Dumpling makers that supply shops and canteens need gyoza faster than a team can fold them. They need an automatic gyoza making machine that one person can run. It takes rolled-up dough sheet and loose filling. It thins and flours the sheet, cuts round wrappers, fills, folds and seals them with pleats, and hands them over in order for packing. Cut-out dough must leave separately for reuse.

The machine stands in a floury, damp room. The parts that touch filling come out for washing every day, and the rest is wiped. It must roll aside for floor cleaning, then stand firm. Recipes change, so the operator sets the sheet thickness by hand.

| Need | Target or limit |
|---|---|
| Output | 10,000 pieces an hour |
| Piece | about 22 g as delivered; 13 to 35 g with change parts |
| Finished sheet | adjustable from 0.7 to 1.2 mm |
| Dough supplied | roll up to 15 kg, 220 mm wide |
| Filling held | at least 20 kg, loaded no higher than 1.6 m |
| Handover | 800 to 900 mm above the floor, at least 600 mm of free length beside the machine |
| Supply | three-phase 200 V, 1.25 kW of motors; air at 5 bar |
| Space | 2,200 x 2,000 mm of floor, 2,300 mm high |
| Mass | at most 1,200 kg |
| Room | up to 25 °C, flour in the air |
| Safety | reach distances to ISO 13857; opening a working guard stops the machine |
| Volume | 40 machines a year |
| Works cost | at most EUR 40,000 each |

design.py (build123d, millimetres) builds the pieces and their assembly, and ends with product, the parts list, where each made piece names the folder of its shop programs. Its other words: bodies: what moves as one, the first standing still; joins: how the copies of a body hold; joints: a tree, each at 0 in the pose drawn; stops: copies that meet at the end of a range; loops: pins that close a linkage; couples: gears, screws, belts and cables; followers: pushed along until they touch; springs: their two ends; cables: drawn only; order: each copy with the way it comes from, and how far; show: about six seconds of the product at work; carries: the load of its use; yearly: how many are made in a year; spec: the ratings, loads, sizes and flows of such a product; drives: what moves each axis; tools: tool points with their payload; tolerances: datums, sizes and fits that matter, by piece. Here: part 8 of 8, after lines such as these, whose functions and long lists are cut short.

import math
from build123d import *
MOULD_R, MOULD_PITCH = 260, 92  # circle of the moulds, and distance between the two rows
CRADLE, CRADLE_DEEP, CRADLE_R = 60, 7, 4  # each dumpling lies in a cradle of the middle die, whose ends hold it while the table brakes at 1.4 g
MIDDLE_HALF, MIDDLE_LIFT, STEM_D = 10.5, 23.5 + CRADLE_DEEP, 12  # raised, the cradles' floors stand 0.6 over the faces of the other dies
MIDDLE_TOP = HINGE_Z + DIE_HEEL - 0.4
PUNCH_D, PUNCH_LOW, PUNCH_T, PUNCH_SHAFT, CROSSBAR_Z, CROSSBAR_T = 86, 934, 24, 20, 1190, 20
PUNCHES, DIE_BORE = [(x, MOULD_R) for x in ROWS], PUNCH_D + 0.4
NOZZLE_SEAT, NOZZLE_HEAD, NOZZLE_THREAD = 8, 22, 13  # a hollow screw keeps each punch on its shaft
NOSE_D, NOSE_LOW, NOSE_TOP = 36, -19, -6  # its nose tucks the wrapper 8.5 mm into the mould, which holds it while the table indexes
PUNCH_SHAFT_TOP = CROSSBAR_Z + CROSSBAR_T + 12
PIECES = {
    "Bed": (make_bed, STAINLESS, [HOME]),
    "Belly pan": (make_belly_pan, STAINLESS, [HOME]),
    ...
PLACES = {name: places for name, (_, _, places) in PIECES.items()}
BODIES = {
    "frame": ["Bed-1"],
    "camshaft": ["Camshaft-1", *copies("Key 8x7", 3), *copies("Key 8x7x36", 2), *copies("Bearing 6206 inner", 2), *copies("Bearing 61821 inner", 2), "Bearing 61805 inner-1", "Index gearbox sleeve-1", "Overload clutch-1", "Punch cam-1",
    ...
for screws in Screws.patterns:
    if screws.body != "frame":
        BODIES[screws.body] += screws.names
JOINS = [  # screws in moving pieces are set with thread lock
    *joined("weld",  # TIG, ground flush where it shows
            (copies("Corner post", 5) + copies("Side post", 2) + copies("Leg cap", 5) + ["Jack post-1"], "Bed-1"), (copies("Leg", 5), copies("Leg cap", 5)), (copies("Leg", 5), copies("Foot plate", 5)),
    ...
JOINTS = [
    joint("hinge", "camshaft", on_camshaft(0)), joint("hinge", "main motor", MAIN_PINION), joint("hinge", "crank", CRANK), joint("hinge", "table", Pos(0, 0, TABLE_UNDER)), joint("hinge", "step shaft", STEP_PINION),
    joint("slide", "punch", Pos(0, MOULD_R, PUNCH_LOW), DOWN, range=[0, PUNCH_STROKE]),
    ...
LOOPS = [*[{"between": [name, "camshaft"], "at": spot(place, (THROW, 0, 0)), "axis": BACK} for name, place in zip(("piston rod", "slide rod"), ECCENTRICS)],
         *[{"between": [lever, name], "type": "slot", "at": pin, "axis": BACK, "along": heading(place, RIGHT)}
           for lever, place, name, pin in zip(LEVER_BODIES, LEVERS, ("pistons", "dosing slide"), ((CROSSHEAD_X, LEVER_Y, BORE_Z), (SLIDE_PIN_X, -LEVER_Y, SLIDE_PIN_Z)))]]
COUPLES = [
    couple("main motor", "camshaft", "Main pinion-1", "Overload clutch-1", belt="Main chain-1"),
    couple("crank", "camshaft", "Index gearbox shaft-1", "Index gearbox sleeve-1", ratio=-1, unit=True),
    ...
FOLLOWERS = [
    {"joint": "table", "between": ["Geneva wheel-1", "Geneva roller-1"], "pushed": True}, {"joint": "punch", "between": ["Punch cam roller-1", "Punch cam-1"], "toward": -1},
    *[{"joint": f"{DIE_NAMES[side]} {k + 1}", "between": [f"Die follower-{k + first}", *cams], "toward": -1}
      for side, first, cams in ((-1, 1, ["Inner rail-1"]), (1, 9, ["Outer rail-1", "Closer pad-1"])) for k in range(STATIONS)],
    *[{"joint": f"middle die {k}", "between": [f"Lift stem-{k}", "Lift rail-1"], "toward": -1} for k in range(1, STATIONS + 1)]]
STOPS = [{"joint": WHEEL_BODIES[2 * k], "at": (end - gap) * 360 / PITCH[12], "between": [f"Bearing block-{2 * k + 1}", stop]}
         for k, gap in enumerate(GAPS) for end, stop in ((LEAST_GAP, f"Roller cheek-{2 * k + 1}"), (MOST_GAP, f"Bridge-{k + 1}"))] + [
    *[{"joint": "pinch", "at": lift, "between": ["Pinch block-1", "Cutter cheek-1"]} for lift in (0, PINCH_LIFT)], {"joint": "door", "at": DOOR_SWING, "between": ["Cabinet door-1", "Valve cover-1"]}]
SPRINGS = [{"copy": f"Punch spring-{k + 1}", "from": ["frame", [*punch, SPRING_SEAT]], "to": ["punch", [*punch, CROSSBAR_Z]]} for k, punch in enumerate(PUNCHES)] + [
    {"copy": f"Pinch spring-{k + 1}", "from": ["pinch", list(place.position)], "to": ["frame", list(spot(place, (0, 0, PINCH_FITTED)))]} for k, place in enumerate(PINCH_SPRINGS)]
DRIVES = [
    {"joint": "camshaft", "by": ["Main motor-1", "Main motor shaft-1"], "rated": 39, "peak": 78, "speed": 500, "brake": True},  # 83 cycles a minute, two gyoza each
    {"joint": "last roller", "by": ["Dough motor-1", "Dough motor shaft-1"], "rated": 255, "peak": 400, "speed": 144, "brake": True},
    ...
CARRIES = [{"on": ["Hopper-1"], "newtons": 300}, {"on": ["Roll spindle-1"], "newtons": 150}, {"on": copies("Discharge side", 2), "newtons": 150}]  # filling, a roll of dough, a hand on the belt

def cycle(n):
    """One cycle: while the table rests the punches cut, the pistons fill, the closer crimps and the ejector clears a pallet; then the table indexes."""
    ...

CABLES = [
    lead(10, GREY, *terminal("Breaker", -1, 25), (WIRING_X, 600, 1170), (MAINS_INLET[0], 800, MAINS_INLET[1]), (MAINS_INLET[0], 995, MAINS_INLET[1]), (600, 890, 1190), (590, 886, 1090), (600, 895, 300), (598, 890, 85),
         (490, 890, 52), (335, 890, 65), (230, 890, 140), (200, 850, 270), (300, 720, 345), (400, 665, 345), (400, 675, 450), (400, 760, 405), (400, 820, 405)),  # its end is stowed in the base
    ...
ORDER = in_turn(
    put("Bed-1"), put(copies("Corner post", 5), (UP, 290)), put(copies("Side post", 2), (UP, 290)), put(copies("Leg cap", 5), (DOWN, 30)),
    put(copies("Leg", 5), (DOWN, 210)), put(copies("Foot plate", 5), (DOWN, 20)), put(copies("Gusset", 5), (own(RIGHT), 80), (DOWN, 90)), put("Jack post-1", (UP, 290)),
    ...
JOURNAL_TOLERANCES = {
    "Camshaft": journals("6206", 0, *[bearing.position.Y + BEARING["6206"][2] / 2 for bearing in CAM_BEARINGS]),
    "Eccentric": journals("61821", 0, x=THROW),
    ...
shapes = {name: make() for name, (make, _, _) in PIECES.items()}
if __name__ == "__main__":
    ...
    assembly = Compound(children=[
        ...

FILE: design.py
        *[place * shapes["Rear skirt"] for place in PLACES["Rear skirt"]],  # Rear skirt
        *[place * shapes["Bow handle"] for place in PLACES["Bow handle"]],  # Bow handle
        *[place * shapes["Camshaft"] for place in PLACES["Camshaft"]],  # Camshaft
        *[place * shapes["Key 8x7"] for place in PLACES["Key 8x7"]],  # Key 8x7
        *[place * shapes["Key 8x7x36"] for place in PLACES["Key 8x7x36"]],  # Key 8x7x36
        *[place * shapes["Pedestal"] for place in PLACES["Pedestal"]],  # Pedestal
        *[place * shapes["Bearing 6206 outer"] for place in PLACES["Bearing 6206 outer"]],  # Bearing 6206 outer
        *[place * shapes["Bearing 6206 inner"] for place in PLACES["Bearing 6206 inner"]],  # Bearing 6206 inner
        *[place * shapes["Camshaft circlip"] for place in PLACES["Camshaft circlip"]],  # Camshaft circlip
        *[place * shapes["Cycle sensor"] for place in PLACES["Cycle sensor"]],  # Cycle sensor
        *[place * shapes["Sensor nut M12"] for place in PLACES["Sensor nut M12"]],  # Sensor nut M12
        *[place * shapes["Index gearbox"] for place in PLACES["Index gearbox"]],  # Index gearbox
        *[place * shapes["Index gearbox sleeve"] for place in PLACES["Index gearbox sleeve"]],  # Index gearbox sleeve
        *[place * shapes["Index gearbox shaft"] for place in PLACES["Index gearbox shaft"]],  # Index gearbox shaft
        *[place * shapes["Geneva crank"] for place in PLACES["Geneva crank"]],  # Geneva crank
        *[place * shapes["Geneva roller"] for place in PLACES["Geneva roller"]],  # Geneva roller
        *[place * shapes["Punch cam roller"] for place in PLACES["Punch cam roller"]],  # Punch cam roller
        *[place * shapes["Thin nut M12"] for place in PLACES["Thin nut M12"]],  # Thin nut M12
        *[place * shapes["Geneva wheel"] for place in PLACES["Geneva wheel"]],  # Geneva wheel
        *[place * shapes["Collar"] for place in PLACES["Collar"]],  # Collar
        *[place * shapes["Bearing 6014 outer"] for place in PLACES["Bearing 6014 outer"]],  # Bearing 6014 outer
        *[place * shapes["Bearing 6014 inner"] for place in PLACES["Bearing 6014 inner"]],  # Bearing 6014 inner
        *[place * shapes["Spindle seal"] for place in PLACES["Spindle seal"]],  # Spindle seal
        *[place * shapes["Spindle"] for place in PLACES["Spindle"]],  # Spindle
        *[place * shapes["Key 20x12"] for place in PLACES["Key 20x12"]],  # Key 20x12
        *[place * shapes["Bearing spacer"] for place in PLACES["Bearing spacer"]],  # Bearing spacer
        *[place * shapes["Spindle nut"] for place in PLACES["Spindle nut"]],  # Spindle nut
        *[place * shapes["Spindle spacer"] for place in PLACES["Spindle spacer"]],  # Spindle spacer
        *[place * shapes["Step wheel"] for place in PLACES["Step wheel"]],  # Step wheel
        *[place * shapes["Step pinion"] for place in PLACES["Step pinion"]],  # Step pinion
        *[place * shapes["Step chain"] for place in PLACES["Step chain"]],  # Step chain
        *[place * shapes["Tensioner arm"] for place in PLACES["Tensioner arm"]],  # Tensioner arm
        *[place * shapes["Tensioner rider"] for place in PLACES["Tensioner rider"]],  # Tensioner rider
        *[place * shapes["Step spacer"] for place in PLACES["Step spacer"]],  # Step spacer
        *[place * shapes["Main motor"] for place in PLACES["Main motor"]],  # Main motor
        *[place * shapes["Main motor shaft"] for place in PLACES["Main motor shaft"]],  # Main motor shaft
        *[place * shapes["Nut M8"] for place in PLACES["Nut M8"]],  # Nut M8
        *[place * shapes["Key 6x6"] for place in PLACES["Key 6x6"]],  # Key 6x6
        *[place * shapes["Key 6x6x36"] for place in PLACES["Key 6x6x36"]],  # Key 6x6x36
        *[place * shapes["Main pinion"] for place in PLACES["Main pinion"]],  # Main pinion
        *[place * shapes["Belt pinion"] for place in PLACES["Belt pinion"]],  # Belt pinion
        *[place * shapes["Overload clutch"] for place in PLACES["Overload clutch"]],  # Overload clutch
        *[place * shapes["Main chain"] for place in PLACES["Main chain"]],  # Main chain
        *[place * shapes["Punch cam"] for place in PLACES["Punch cam"]],  # Punch cam
        *[place * shapes["Yoke"] for place in PLACES["Yoke"]],  # Yoke
        *[place * shapes["Bearing 61805 outer"] for place in PLACES["Bearing 61805 outer"]],  # Bearing 61805 outer
        *[place * shapes["Bearing 61805 inner"] for place in PLACES["Bearing 61805 inner"]],  # Bearing 61805 inner
        *[place * shapes["Pull rod"] for place in PLACES["Pull rod"]],  # Pull rod
        *[place * shapes["Rod guide"] for place in PLACES["Rod guide"]],  # Rod guide
        *[place * shapes["Guide bush"] for place in PLACES["Guide bush"]],  # Guide bush
        *[place * shapes["Eccentric"] for place in PLACES["Eccentric"]],  # Eccentric
        *[place * shapes["Bearing 61821 outer"] for place in PLACES["Bearing 61821 outer"]],  # Bearing 61821 outer
        *[place * shapes["Bearing 61821 inner"] for place in PLACES["Bearing 61821 inner"]],  # Bearing 61821 inner
        *[place * shapes["Eccentric rod"] for place in PLACES["Eccentric rod"]],  # Eccentric rod
        *[place * shapes["Rod bush"] for place in PLACES["Rod bush"]],  # Rod bush
        *[place * shapes["Rod pin"] for place in PLACES["Rod pin"]],  # Rod pin
        *[place * shapes["Lever"] for place in PLACES["Lever"]],  # Lever
        *[place * shapes["Lever bush"] for place in PLACES["Lever bush"]],  # Lever bush
        *[place * shapes["Table"] for place in PLACES["Table"]],  # Table
        *[place * shapes["Pallet pin"] for place in PLACES["Pallet pin"]],  # Pallet pin
        *[place * shapes["Pallet screw"] for place in PLACES["Pallet screw"]],  # Pallet screw
        *[place * shapes["Carrier"] for place in PLACES["Carrier"]],  # Carrier
        *[place * shapes["Pull dowel"] for place in PLACES["Pull dowel"]],  # Pull dowel
        *[place * shapes["Receiving die"] for place in PLACES["Receiving die"]],  # Receiving die
        *[place * shapes["Pressing die"] for place in PLACES["Pressing die"]],  # Pressing die
        *[place * shapes["Die follower"] for place in PLACES["Die follower"]],  # Die follower
        *[place * shapes["Middle die"] for place in PLACES["Middle die"]],  # Middle die
        *[place * shapes["Lift stem"] for place in PLACES["Lift stem"]],  # Lift stem
        *[place * shapes["Outer rail"] for place in PLACES["Outer rail"]],  # Outer rail
        *[place * shapes["Inner rail"] for place in PLACES["Inner rail"]],  # Inner rail
        *[place * shapes["Lift rail"] for place in PLACES["Lift rail"]],  # Lift rail
        *[place * shapes["Outer post"] for place in PLACES["Outer post"]],  # Outer post
        *[place * shapes["Lift post"] for place in PLACES["Lift post"]],  # Lift post
        *[place * shapes["Centre post"] for place in PLACES["Centre post"]],  # Centre post
        *[place * shapes["Spider"] for place in PLACES["Spider"]],  # Spider
        *[place * shapes["Rail stay"] for place in PLACES["Rail stay"]],  # Rail stay
        *[place * shapes["Opener arm"] for place in PLACES["Opener arm"]],  # Opener arm
        *[place * shapes["Die opener"] for place in PLACES["Die opener"]],  # Die opener
        *[place * shapes["Centre cover"] for place in PLACES["Centre cover"]],  # Centre cover
        *[place * shapes["Washer M6"] for place in PLACES["Washer M6"]],  # Washer M6
        *[place * shapes["Ejector riser"] for place in PLACES["Ejector riser"]],  # Ejector riser
        *[place * shapes["Ejector cylinder"] for place in PLACES["Ejector cylinder"]],  # Ejector cylinder
        *[place * shapes["Ejector rods"] for place in PLACES["Ejector rods"]],  # Ejector rods
        *[place * shapes["Ejector bar"] for place in PLACES["Ejector bar"]],  # Ejector bar
        *[place * shapes["Ejector head"] for place in PLACES["Ejector head"]],  # Ejector head
        *[place * shapes["Closer bracket"] for place in PLACES["Closer bracket"]],  # Closer bracket
        *[place * shapes["Closer cylinder"] for place in PLACES["Closer cylinder"]],  # Closer cylinder
        *[place * shapes["Closer rod"] for place in PLACES["Closer rod"]],  # Closer rod
        *[place * shapes["Closer lug"] for place in PLACES["Closer lug"]],  # Closer lug
        *[place * shapes["Guide rail"] for place in PLACES["Guide rail"]],  # Guide rail
        *[place * shapes["Guide carriage"] for place in PLACES["Guide carriage"]],  # Guide carriage
        *[place * shapes["Guide mount"] for place in PLACES["Guide mount"]],  # Guide mount
        *[place * shapes["Closer arm"] for place in PLACES["Closer arm"]],  # Closer arm
        *[place * shapes["Closer pad"] for place in PLACES["Closer pad"]],  # Closer pad
        *[place * shapes["Filler stand"] for place in PLACES["Filler stand"]],  # Filler stand
        *[place * shapes["Lever shaft"] for place in PLACES["Lever shaft"]],  # Lever shaft
        *[place * shapes["Filler block"] for place in PLACES["Filler block"]],  # Filler block
        *[place * shapes["Auger bush"] for place in PLACES["Auger bush"]],  # Auger bush
        *[place * shapes["Filler front"] for place in PLACES["Filler front"]],  # Filler front
        *[place * shapes["Front seal"] for place in PLACES["Front seal"]],  # Front seal
        *[place * shapes["Star knob M8"] for place in PLACES["Star knob M8"]],  # Star knob M8
        *[place * shapes["Gib"] for place in PLACES["Gib"]],  # Gib
        *[place * shapes["Dosing slide"] for place in PLACES["Dosing slide"]],  # Dosing slide
        *[place * shapes["Slide lug"] for place in PLACES["Slide lug"]],  # Slide lug
        *[place * shapes["Lever roller"] for place in PLACES["Lever roller"]],  # Lever roller
        *[place * shapes["Crosshead"] for place in PLACES["Crosshead"]],  # Crosshead
        *[place * shapes["Steady"] for place in PLACES["Steady"]],  # Steady
        *[place * shapes["Piston"] for place in PLACES["Piston"]],  # Piston
        *[place * shapes["Piston seal"] for place in PLACES["Piston seal"]],  # Piston seal
        *[place * shapes["Dose screw"] for place in PLACES["Dose screw"]],  # Dose screw
        *[place * shapes["Nut M10"] for place in PLACES["Nut M10"]],  # Nut M10
        *[place * shapes["Manifold"] for place in PLACES["Manifold"]],  # Manifold
        *[place * shapes["Manifold seal"] for place in PLACES["Manifold seal"]],  # Manifold seal
        *[place * shapes["Hopper seat"] for place in PLACES["Hopper seat"]],  # Hopper seat
        *[place * shapes["Seat seal"] for place in PLACES["Seat seal"]],  # Seat seal
        *[place * shapes["Hopper flange"] for place in PLACES["Hopper flange"]],  # Hopper flange
        *[place * shapes["Star knob M10"] for place in PLACES["Star knob M10"]],  # Star knob M10
        *[place * shapes["Hopper stud"] for place in PLACES["Hopper stud"]],  # Hopper stud
        *[place * shapes["Hopper"] for place in PLACES["Hopper"]],  # Hopper
        *[place * shapes["Hopper grid"] for place in PLACES["Hopper grid"]],  # Hopper grid
        *[place * shapes["Grid collar"] for place in PLACES["Grid collar"]],  # Grid collar
        *[place * shapes["Filler cover"] for place in PLACES["Filler cover"]],  # Filler cover
        *[place * shapes["Filler cover back"] for place in PLACES["Filler cover back"]],  # Filler cover back
        *[place * shapes["Filler floor"] for place in PLACES["Filler floor"]],  # Filler floor
        *[place * shapes["Grip"] for place in PLACES["Grip"]],  # Grip
        *[place * shapes["Column plate"] for place in PLACES["Column plate"]],  # Column plate
        *[place * shapes["Column clamp"] for place in PLACES["Column clamp"]],  # Column clamp
        *[place * shapes["Column lever"] for place in PLACES["Column lever"]],  # Column lever
        *[place * shapes["Column"] for place in PLACES["Column"]],  # Column
        *[place * shapes["Dog screw"] for place in PLACES["Dog screw"]],  # Dog screw
        *[place * shapes["Column head"] for place in PLACES["Column head"]],  # Column head
        *[place * shapes["Arm"] for place in PLACES["Arm"]],  # Arm
        *[place * shapes["Arm end"] for place in PLACES["Arm end"]],  # Arm end
        *[place * shapes["Gland"] for place in PLACES["Gland"]],  # Gland
        *[place * shapes["Arm lid"] for place in PLACES["Arm lid"]],  # Arm lid
        *[place * shapes["Hood front"] for place in PLACES["Hood front"]],  # Hood front
        *[place * shapes["Hood side"] for place in PLACES["Hood side"]],  # Hood side
        *[place * shapes["Hood top"] for place in PLACES["Hood top"]],  # Hood top
        *[place * shapes["Screw motor"] for place in PLACES["Screw motor"]],  # Screw motor
        *[place * shapes["Screw motor shaft"] for place in PLACES["Screw motor shaft"]],  # Screw motor shaft
        *[place * shapes["Key 5x5"] for place in PLACES["Key 5x5"]],  # Key 5x5
        *[place * shapes["Screw hub"] for place in PLACES["Screw hub"]],  # Screw hub
        *[place * shapes["Bearing 6005 outer"] for place in PLACES["Bearing 6005 outer"]],  # Bearing 6005 outer
        *[place * shapes["Bearing 6005 inner"] for place in PLACES["Bearing 6005 inner"]],  # Bearing 6005 inner
        *[place * shapes["Shaft circlip"] for place in PLACES["Shaft circlip"]],  # Shaft circlip
        *[place * shapes["Bore circlip"] for place in PLACES["Bore circlip"]],  # Bore circlip
        *[place * shapes["Screw seal"] for place in PLACES["Screw seal"]],  # Screw seal
        *[place * shapes["Seal cap"] for place in PLACES["Seal cap"]],  # Seal cap
        *[place * shapes["Screw spindle"] for place in PLACES["Screw spindle"]],  # Screw spindle
        *[place * shapes["Coupling sleeve"] for place in PLACES["Coupling sleeve"]],  # Coupling sleeve
        *[place * shapes["Detent pin"] for place in PLACES["Detent pin"]],  # Detent pin
        *[place * shapes["Screw shaft"] for place in PLACES["Screw shaft"]],  # Screw shaft
        *[place * shapes["Auger"] for place in PLACES["Auger"]],  # Auger
        *[place * shapes["Stirrer"] for place in PLACES["Stirrer"]],  # Stirrer
        *[place * shapes["Stop box"] for place in PLACES["Stop box"]],  # Stop box
        *[place * shapes["Idler"] for place in PLACES["Idler"]],  # Idler
        *[place * shapes["Axle"] for place in PLACES["Axle"]],  # Axle
        *[place * shapes["Snub roller"] for place in PLACES["Snub roller"]],  # Snub roller
        *[place * shapes["Drive roller"] for place in PLACES["Drive roller"]],  # Drive roller
        *[place * shapes["Bearing 6001 outer"] for place in PLACES["Bearing 6001 outer"]],  # Bearing 6001 outer
        *[place * shapes["Bearing 6001 inner"] for place in PLACES["Bearing 6001 inner"]],  # Bearing 6001 inner
        *[place * shapes["Slider bed"] for place in PLACES["Slider bed"]],  # Slider bed
        *[place * shapes["Discharge belt"] for place in PLACES["Discharge belt"]],  # Discharge belt
        *[place * shapes["Feed belt"] for place in PLACES["Feed belt"]],  # Feed belt
        *[place * shapes["Scrap belt"] for place in PLACES["Scrap belt"]],  # Scrap belt
        *[place * shapes["Discharge side"] for place in PLACES["Discharge side"]],  # Discharge side
        *[place * shapes["Transfer chute"] for place in PLACES["Transfer chute"]],  # Transfer chute
        *[place * shapes["Doubler"] for place in PLACES["Doubler"]],  # Doubler
        *[place * shapes["Tie plate"] for place in PLACES["Tie plate"]],  # Tie plate
        *[place * shapes["Belt scraper"] for place in PLACES["Belt scraper"]],  # Belt scraper
        *[place * shapes["Small knob"] for place in PLACES["Small knob"]],  # Small knob
        *[place * shapes["Belt lug"] for place in PLACES["Belt lug"]],  # Belt lug
        *[place * shapes["Tension plate"] for place in PLACES["Tension plate"]],  # Tension plate
        *[place * shapes["Tension post"] for place in PLACES["Tension post"]],  # Tension post
        *[place * shapes["Belt knob"] for place in PLACES["Belt knob"]],  # Belt knob
        *[place * shapes["Belt knob cap"] for place in PLACES["Belt knob cap"]],  # Belt knob cap
        *[place * shapes["Belt foot"] for place in PLACES["Belt foot"]],  # Belt foot
        *[place * shapes["Belt wheel"] for place in PLACES["Belt wheel"]],  # Belt wheel
        *[place * shapes["Belt chain"] for place in PLACES["Belt chain"]],  # Belt chain
        *[place * shapes["Chain guard"] for place in PLACES["Chain guard"]],  # Chain guard
        *[place * shapes["Chain guard back"] for place in PLACES["Chain guard back"]],  # Chain guard back
        *[place * shapes["Feed side"] for place in PLACES["Feed side"]],  # Feed side
        *[place * shapes["Scrap side"] for place in PLACES["Scrap side"]],  # Scrap side
        *[place * shapes["Belt spacer"] for place in PLACES["Belt spacer"]],  # Belt spacer
        *[place * shapes["Scrap gearbox"] for place in PLACES["Scrap gearbox"]],  # Scrap gearbox
        *[place * shapes["Scrap gearbox output"] for place in PLACES["Scrap gearbox output"]],  # Scrap gearbox output
        *[place * shapes["Scrap gearbox input"] for place in PLACES["Scrap gearbox input"]],  # Scrap gearbox input
        *[place * shapes["Step bush"] for place in PLACES["Step bush"]],  # Step bush
        *[place * shapes["Step shaft"] for place in PLACES["Step shaft"]],  # Step shaft
        *[place * shapes["Cutter cheek"] for place in PLACES["Cutter cheek"]],  # Cutter cheek
        *[place * shapes["Pinch block"] for place in PLACES["Pinch block"]],  # Pinch block
        *[place * shapes["Pinch spring"] for place in PLACES["Pinch spring"]],  # Pinch spring
        *[place * shapes["Cutting die"] for place in PLACES["Cutting die"]],  # Cutting die
        *[place * shapes["Stripper"] for place in PLACES["Stripper"]],  # Stripper
        *[place * shapes["Cutter body"] for place in PLACES["Cutter body"]],  # Cutter body
        *[place * shapes["Punch bush"] for place in PLACES["Punch bush"]],  # Punch bush
        *[place * shapes["Punch"] for place in PLACES["Punch"]],  # Punch
        *[place * shapes["Punch shaft"] for place in PLACES["Punch shaft"]],  # Punch shaft
        *[place * shapes["Thin nut M16"] for place in PLACES["Thin nut M16"]],  # Thin nut M16
        *[place * shapes["Punch nozzle"] for place in PLACES["Punch nozzle"]],  # Punch nozzle
        *[place * shapes["Air elbow"] for place in PLACES["Air elbow"]],  # Air elbow
        *[place * shapes["Punch spring"] for place in PLACES["Punch spring"]],  # Punch spring
        *[place * shapes["Crossbar"] for place in PLACES["Crossbar"]],  # Crossbar
        *[place * shapes["Cutter mount"] for place in PLACES["Cutter mount"]],  # Cutter mount
        *[place * shapes["Spring cover"] for place in PLACES["Spring cover"]],  # Spring cover
        *[place * shapes["Cutter shield"] for place in PLACES["Cutter shield"]],  # Cutter shield
        *[place * shapes["Well cover"] for place in PLACES["Well cover"]],  # Well cover
        *[place * shapes["Cutter hood"] for place in PLACES["Cutter hood"]],  # Cutter hood
        *[place * shapes["Cutter hood top"] for place in PLACES["Cutter hood top"]],  # Cutter hood top
        *[place * shapes["Chute"] for place in PLACES["Chute"]],  # Chute
        *[place * shapes["Loop sensor"] for place in PLACES["Loop sensor"]],  # Loop sensor
        *[place * shapes["Sensor nut M18"] for place in PLACES["Sensor nut M18"]],  # Sensor nut M18
        *[place * shapes["Nose scraper"] for place in PLACES["Nose scraper"]],  # Nose scraper
        *[place * shapes["Cutter guard"] for place in PLACES["Cutter guard"]],  # Cutter guard
        *[place * shapes["Strap"] for place in PLACES["Strap"]],  # Strap
        *[place * shapes["Air valve"] for place in PLACES["Air valve"]],  # Air valve
        *[place * shapes["Air valve knob"] for place in PLACES["Air valve knob"]],  # Air valve knob
        *[place * shapes["Wall"] for place in PLACES["Wall"]],  # Wall
        *[place * shapes["Eye block"] for place in PLACES["Eye block"]],  # Eye block
        *[place * shapes["Roller cheek"] for place in PLACES["Roller cheek"]],  # Roller cheek
        *[place * shapes["Bearing block"] for place in PLACES["Bearing block"]],  # Bearing block
        *[place * shapes["Lower roller"] for place in PLACES["Lower roller"]],  # Lower roller
        *[place * shapes["Bearing 6008 outer"] for place in PLACES["Bearing 6008 outer"]],  # Bearing 6008 outer
        *[place * shapes["Bearing 6008 inner"] for place in PLACES["Bearing 6008 inner"]],  # Bearing 6008 inner
        *[place * shapes["Upper roller"] for place in PLACES["Upper roller"]],  # Upper roller
        *[place * shapes["Roller gear"] for place in PLACES["Roller gear"]],  # Roller gear
        *[place * shapes["Key 12x8"] for place in PLACES["Key 12x8"]],  # Key 12x8
        *[place * shapes["Stand tie"] for place in PLACES["Stand tie"]],  # Stand tie
        *[place * shapes["Scraper"] for place in PLACES["Scraper"]],  # Scraper
        *[place * shapes["Nip bar"] for place in PLACES["Nip bar"]],  # Nip bar
        *[place * shapes["Nip guard"] for place in PLACES["Nip guard"]],  # Nip guard
        *[place * shapes["Guard lip"] for place in PLACES["Guard lip"]],  # Guard lip
        *[place * shapes["Outfeed guard"] for place in PLACES["Outfeed guard"]],  # Outfeed guard
        *[place * shapes["Takeoff plate"] for place in PLACES["Takeoff plate"]],  # Takeoff plate
        *[place * shapes["Bridge"] for place in PLACES["Bridge"]],  # Bridge
        *[place * shapes["Gap screw"] for place in PLACES["Gap screw"]],  # Gap screw
        *[place * shapes["Handwheel"] for place in PLACES["Handwheel"]],  # Handwheel
        *[place * shapes["Gear cover"] for place in PLACES["Gear cover"]],  # Gear cover
        *[place * shapes["Dough guide"] for place in PLACES["Dough guide"]],  # Dough guide
        *[place * shapes["Roll fork"] for place in PLACES["Roll fork"]],  # Roll fork
        *[place * shapes["Roll spindle"] for place in PLACES["Roll spindle"]],  # Roll spindle
        *[place * shapes["Motor post"] for place in PLACES["Motor post"]],  # Motor post
        *[place * shapes["Motor plate"] for place in PLACES["Motor plate"]],  # Motor plate
        *[place * shapes["Dough motor"] for place in PLACES["Dough motor"]],  # Dough motor
        *[place * shapes["Dough motor shaft"] for place in PLACES["Dough motor shaft"]],  # Dough motor shaft
        *[place * shapes["Dough sprocket"] for place in PLACES["Dough sprocket"]],  # Dough sprocket
        *[place * shapes["First wheel"] for place in PLACES["First wheel"]],  # First wheel
        *[place * shapes["Feed wheel"] for place in PLACES["Feed wheel"]],  # Feed wheel
        *[place * shapes["Feed pinion"] for place in PLACES["Feed pinion"]],  # Feed pinion
        *[place * shapes["First chain"] for place in PLACES["First chain"]],  # First chain
        *[place * shapes["Last chain"] for place in PLACES["Last chain"]],  # Last chain
        *[place * shapes["Chain spacer"] for place in PLACES["Chain spacer"]],  # Chain spacer
        *[place * shapes["Feed chain"] for place in PLACES["Feed chain"]],  # Feed chain
        *[place * shapes["Housing post"] for place in PLACES["Housing post"]],  # Housing post
        *[place * shapes["Shelf"] for place in PLACES["Shelf"]],  # Shelf
        *[place * shapes["Housing front"] for place in PLACES["Housing front"]],  # Housing front
        *[place * shapes["Housing back"] for place in PLACES["Housing back"]],  # Housing back
        *[place * shapes["Housing door"] for place in PLACES["Housing door"]],  # Housing door
        *[place * shapes["Cover bar"] for place in PLACES["Cover bar"]],  # Cover bar
        *[place * shapes["Drive cover"] for place in PLACES["Drive cover"]],  # Drive cover
        *[place * shapes["Rear cover"] for place in PLACES["Rear cover"]],  # Rear cover

        *[place * shapes["Rear cover cheek"] for place in PLACES["Rear cover cheek"]],  # Rear cover cheek
        *[place * shapes["Motor box half"] for place in PLACES["Motor box half"]],  # Motor box half
        *[place * shapes["Motor box floor"] for place in PLACES["Motor box floor"]],  # Motor box floor
        *[place * shapes["Filter fan"] for place in PLACES["Filter fan"]],  # Filter fan
        *[place * shapes["Exit filter"] for place in PLACES["Exit filter"]],  # Exit filter
        *[place * shapes["Motor box end"] for place in PLACES["Motor box end"]],  # Motor box end
        *[place * shapes["Air box half"] for place in PLACES["Air box half"]],  # Air box half
        *[place * shapes["Valve plate"] for place in PLACES["Valve plate"]],  # Valve plate
        *[place * shapes["Valve cover"] for place in PLACES["Valve cover"]],  # Valve cover
        *[place * shapes["Angle clip"] for place in PLACES["Angle clip"]],  # Angle clip
        *[place * shapes["Cabinet"] for place in PLACES["Cabinet"]],  # Cabinet
        *[place * shapes["Cabinet roof"] for place in PLACES["Cabinet roof"]],  # Cabinet roof
        *[place * shapes["Cabinet floor"] for place in PLACES["Cabinet floor"]],  # Cabinet floor
        *[place * shapes["Entry plate"] for place in PLACES["Entry plate"]],  # Entry plate
        *[place * shapes["Cabinet door"] for place in PLACES["Cabinet door"]],  # Cabinet door
        *[place * shapes["Door end"] for place in PLACES["Door end"]],  # Door end
        *[place * shapes["Door seal"] for place in PLACES["Door seal"]],  # Door seal
        *[place * shapes["Lower hinge"] for place in PLACES["Lower hinge"]],  # Lower hinge
        *[place * shapes["Upper hinge"] for place in PLACES["Upper hinge"]],  # Upper hinge
        *[place * shapes["Latch keeper"] for place in PLACES["Latch keeper"]],  # Latch keeper
        *[place * shapes["Latch"] for place in PLACES["Latch"]],  # Latch
        *[place * shapes["Latch handle"] for place in PLACES["Latch handle"]],  # Latch handle
        *[place * shapes["Latch cam"] for place in PLACES["Latch cam"]],  # Latch cam
        *[place * shapes["Earth stud"] for place in PLACES["Earth stud"]],  # Earth stud
        *[place * shapes["Earth tag"] for place in PLACES["Earth tag"]],  # Earth tag
        *[place * shapes["Earth nut"] for place in PLACES["Earth nut"]],  # Earth nut
        *[place * shapes["Chassis"] for place in PLACES["Chassis"]],  # Chassis
        *[place * shapes["Breaker"] for place in PLACES["Breaker"]],  # Breaker
        *[place * shapes["Inverter"] for place in PLACES["Inverter"]],  # Inverter
        *[place * shapes["Power supply"] for place in PLACES["Power supply"]],  # Power supply
        *[place * shapes["Controller"] for place in PLACES["Controller"]],  # Controller
        *[place * shapes["Safety relay"] for place in PLACES["Safety relay"]],  # Safety relay
        *[place * shapes["Contactor"] for place in PLACES["Contactor"]],  # Contactor
        *[place * shapes["Terminal rail"] for place in PLACES["Terminal rail"]],  # Terminal rail
        *[place * shapes["Valve island"] for place in PLACES["Valve island"]],  # Valve island
        *[place * shapes["Air regulator"] for place in PLACES["Air regulator"]],  # Air regulator
        *[place * shapes["Valve board"] for place in PLACES["Valve board"]],  # Valve board
        *[place * shapes["Board spacer"] for place in PLACES["Board spacer"]],  # Board spacer
        *[place * shapes["White lamp"] for place in PLACES["White lamp"]],  # White lamp
        *[place * shapes["Green lamp"] for place in PLACES["Green lamp"]],  # Green lamp
        *[place * shapes["Isolator"] for place in PLACES["Isolator"]],  # Isolator
        *[place * shapes["Stop body"] for place in PLACES["Stop body"]],  # Stop body
        *[place * shapes["Stop head"] for place in PLACES["Stop head"]],  # Stop head
        *[place * shapes["Speed dial"] for place in PLACES["Speed dial"]],  # Speed dial
        *[place * shapes["Dough dial"] for place in PLACES["Dough dial"]],  # Dough dial
        *[place * shapes["Panel nut"] for place in PLACES["Panel nut"]],  # Panel nut
        *[place * shapes["Lock nut"] for place in PLACES["Lock nut"]],  # Lock nut
        *[place * shapes["Air cock"] for place in PLACES["Air cock"]],  # Air cock
        *[place * shapes["Air cock knob"] for place in PLACES["Air cock knob"]],  # Air cock knob
        *[place * shapes["Duster side"] for place in PLACES["Duster side"]],  # Duster side
        *[place * shapes["Duster wall"] for place in PLACES["Duster wall"]],  # Duster wall
        *[place * shapes["Duster lid"] for place in PLACES["Duster lid"]],  # Duster lid
        *[place * shapes["Duster rotor"] for place in PLACES["Duster rotor"]],  # Duster rotor
        *[place * shapes["Duster brush"] for place in PLACES["Duster brush"]],  # Duster brush
        *[place * shapes["Rotor stub"] for place in PLACES["Rotor stub"]],  # Rotor stub
        *[place * shapes["Duster motor"] for place in PLACES["Duster motor"]],  # Duster motor
        *[place * shapes["Duster motor shaft"] for place in PLACES["Duster motor shaft"]],  # Duster motor shaft
        *[place * shapes["Duster foot"] for place in PLACES["Duster foot"]],  # Duster foot
        *[place * shapes["Blue cover"] for place in PLACES["Blue cover"]],  # Blue cover
        *[place * shapes["Cover post"] for place in PLACES["Cover post"]],  # Cover post
        *[place * shapes["Green bar"] for place in PLACES["Green bar"]],  # Green bar
        *[place * shapes["Grommet 12"] for place in PLACES["Grommet 12"]],  # Grommet 12
        *[place * shapes["Grommet 20"] for place in PLACES["Grommet 20"]],  # Grommet 20
        *[place * shapes["Grommet 32"] for place in PLACES["Grommet 32"]],  # Grommet 32
        *[place * shapes["Grommet 40"] for place in PLACES["Grommet 40"]],  # Grommet 40
        *[place * shapes["Grommet 50"] for place in PLACES["Grommet 50"]],  # Grommet 50
        *[place * shapes["Table guard"] for place in PLACES["Table guard"]],  # Table guard
        *[place * shapes["Side guard"] for place in PLACES["Side guard"]],  # Side guard
        *[place * shapes["Rear guard"] for place in PLACES["Rear guard"]],  # Rear guard
        *[place * shapes["Back guard"] for place in PLACES["Back guard"]],  # Back guard
        *[place * shapes["Guard floor"] for place in PLACES["Guard floor"]],  # Guard floor
        *[place * shapes["Guard bracket"] for place in PLACES["Guard bracket"]],  # Guard bracket
        *[place * shapes["Window"] for place in PLACES["Window"]],  # Window
        *[place * shapes["Joint plate"] for place in PLACES["Joint plate"]],  # Joint plate
        *[place * shapes["Nut M5"] for place in PLACES["Nut M5"]],  # Nut M5
        *[place * shapes["Lid"] for place in PLACES["Lid"]],  # Lid
        *[place * shapes["Rear lid"] for place in PLACES["Rear lid"]],  # Rear lid
        *[place * shapes["Nut M4"] for place in PLACES["Nut M4"]],  # Nut M4
        *[place * shapes["Pane"] for place in PLACES["Pane"]],  # Pane
        *[place * shapes["Guard switch"] for place in PLACES["Guard switch"]],  # Guard switch
        *[place * shapes["Hex bolt M16x220"] for place in PLACES["Hex bolt M16x220"]],  # Hex bolt M16x220
        *[place * shapes["Hex bolt M16x45"] for place in PLACES["Hex bolt M16x45"]],  # Hex bolt M16x45
        *[place * shapes["Button screw M6x12"] for place in PLACES["Button screw M6x12"]],  # Button screw M6x12
        *[place * shapes["Button screw M5x10"] for place in PLACES["Button screw M5x10"]],  # Button screw M5x10
        *[place * shapes["Cap screw M10x35"] for place in PLACES["Cap screw M10x35"]],  # Cap screw M10x35
        *[place * shapes["Hex bolt M8x90"] for place in PLACES["Hex bolt M8x90"]],  # Hex bolt M8x90
        *[place * shapes["Hex bolt M6x25"] for place in PLACES["Hex bolt M6x25"]],  # Hex bolt M6x25
        *[place * shapes["Cap screw M8x30"] for place in PLACES["Cap screw M8x30"]],  # Cap screw M8x30
        *[place * shapes["Hex bolt M10x80"] for place in PLACES["Hex bolt M10x80"]],  # Hex bolt M10x80
        *[place * shapes["Set screw M6x6"] for place in PLACES["Set screw M6x6"]],  # Set screw M6x6
        *[place * shapes["Set screw M6x8"] for place in PLACES["Set screw M6x8"]],  # Set screw M6x8
        *[place * shapes["Cap screw M8x35"] for place in PLACES["Cap screw M8x35"]],  # Cap screw M8x35
        *[place * shapes["Cap screw M8x20"] for place in PLACES["Cap screw M8x20"]],  # Cap screw M8x20
        *[place * shapes["Cap screw M6x55"] for place in PLACES["Cap screw M6x55"]],  # Cap screw M6x55
        *[place * shapes["Cap screw M6x16"] for place in PLACES["Cap screw M6x16"]],  # Cap screw M6x16
        *[place * shapes["Cap screw M5x100"] for place in PLACES["Cap screw M5x100"]],  # Cap screw M5x100
        *[place * shapes["Hex bolt M5x16"] for place in PLACES["Hex bolt M5x16"]],  # Hex bolt M5x16
        *[place * shapes["Hex bolt M8x25"] for place in PLACES["Hex bolt M8x25"]],  # Hex bolt M8x25
        *[place * shapes["Hex bolt M6x20"] for place in PLACES["Hex bolt M6x20"]],  # Hex bolt M6x20
        *[place * shapes["Button screw M5x12"] for place in PLACES["Button screw M5x12"]],  # Button screw M5x12
        *[place * shapes["Button screw M4x10"] for place in PLACES["Button screw M4x10"]],  # Button screw M4x10
        *[place * shapes["Hex bolt M8x35"] for place in PLACES["Hex bolt M8x35"]],  # Hex bolt M8x35
        *[place * shapes["Cap screw M5x25"] for place in PLACES["Cap screw M5x25"]],  # Cap screw M5x25
        *[place * shapes["Button screw M6x16"] for place in PLACES["Button screw M6x16"]],  # Button screw M6x16
        *[place * shapes["Hex bolt M8x16"] for place in PLACES["Hex bolt M8x16"]],  # Hex bolt M8x16
        *[place * shapes["Button screw M5x8"] for place in PLACES["Button screw M5x8"]],  # Button screw M5x8
        *[place * shapes["Button screw M5x20"] for place in PLACES["Button screw M5x20"]],  # Button screw M5x20
        *[place * shapes["Cap screw M3x12"] for place in PLACES["Cap screw M3x12"]],  # Cap screw M3x12
        *[place * shapes["Hex bolt M5x12"] for place in PLACES["Hex bolt M5x12"]],  # Hex bolt M5x12
        *[place * shapes["Hex bolt M6x12"] for place in PLACES["Hex bolt M6x12"]],  # Hex bolt M6x12
        *[place * shapes["Hex bolt M6x50"] for place in PLACES["Hex bolt M6x50"]],  # Hex bolt M6x50
        *[place * shapes["Hex bolt M10x30"] for place in PLACES["Hex bolt M10x30"]],  # Hex bolt M10x30
        *[place * shapes["Cap screw M8x55"] for place in PLACES["Cap screw M8x55"]],  # Cap screw M8x55
        *[place * shapes["Hex bolt M12x45"] for place in PLACES["Hex bolt M12x45"]],  # Hex bolt M12x45
        *[place * shapes["Cap screw M5x35"] for place in PLACES["Cap screw M5x35"]],  # Cap screw M5x35
        *[place * shapes["Cap screw M6x30"] for place in PLACES["Cap screw M6x30"]],  # Cap screw M6x30
        *[place * shapes["Button screw M4x16"] for place in PLACES["Button screw M4x16"]],  # Button screw M4x16
    ])

product = {
    "name": "Automatic two-row gyoza forming machine",
    "yearly": 40,
    "pieces": {name: words if "bought" in words else {"folder": name.lower().replace(" ", "_"), **words} for name, (_, words, _) in PIECES.items()},
    "bodies": BODIES, "joins": JOINS, "joints": JOINTS, "loops": LOOPS, "couples": COUPLES, "followers": FOLLOWERS, "stops": STOPS, "springs": SPRINGS, "drives": DRIVES,
    "tools": [{"on": "Middle die-1", "at": [MOULD_R, 0, MIDDLE_TOP + MIDDLE_LIFT - CRADLE_DEEP], "payload_kg": 0.07}],  # two dumplings of 35 g
    "tolerances": {**JOURNAL_TOLERANCES, "together": [["Deck", "Side post"], ["Cutter cheek", "Cutting die"], ["Cutter cheek", "Cutter body"]]},
    "carries": CARRIES, "cables": CABLES, "order": ORDER, "show": cycle(0) + cycle(1),
    "spec": {"size": [1960, 1760, 2050], "grams": 1000000, "volts": 200, "watts": 1250,
             "flows": [{"of": "air", "bar": 5, "in": [x, y + 18, PUNCH_SHAFT_TOP + 15], "out": [x, y, PUNCH_LOW + NOZZLE_SEAT + NOSE_LOW + 2], "bore": 4} for x, y in PUNCHES]},
}
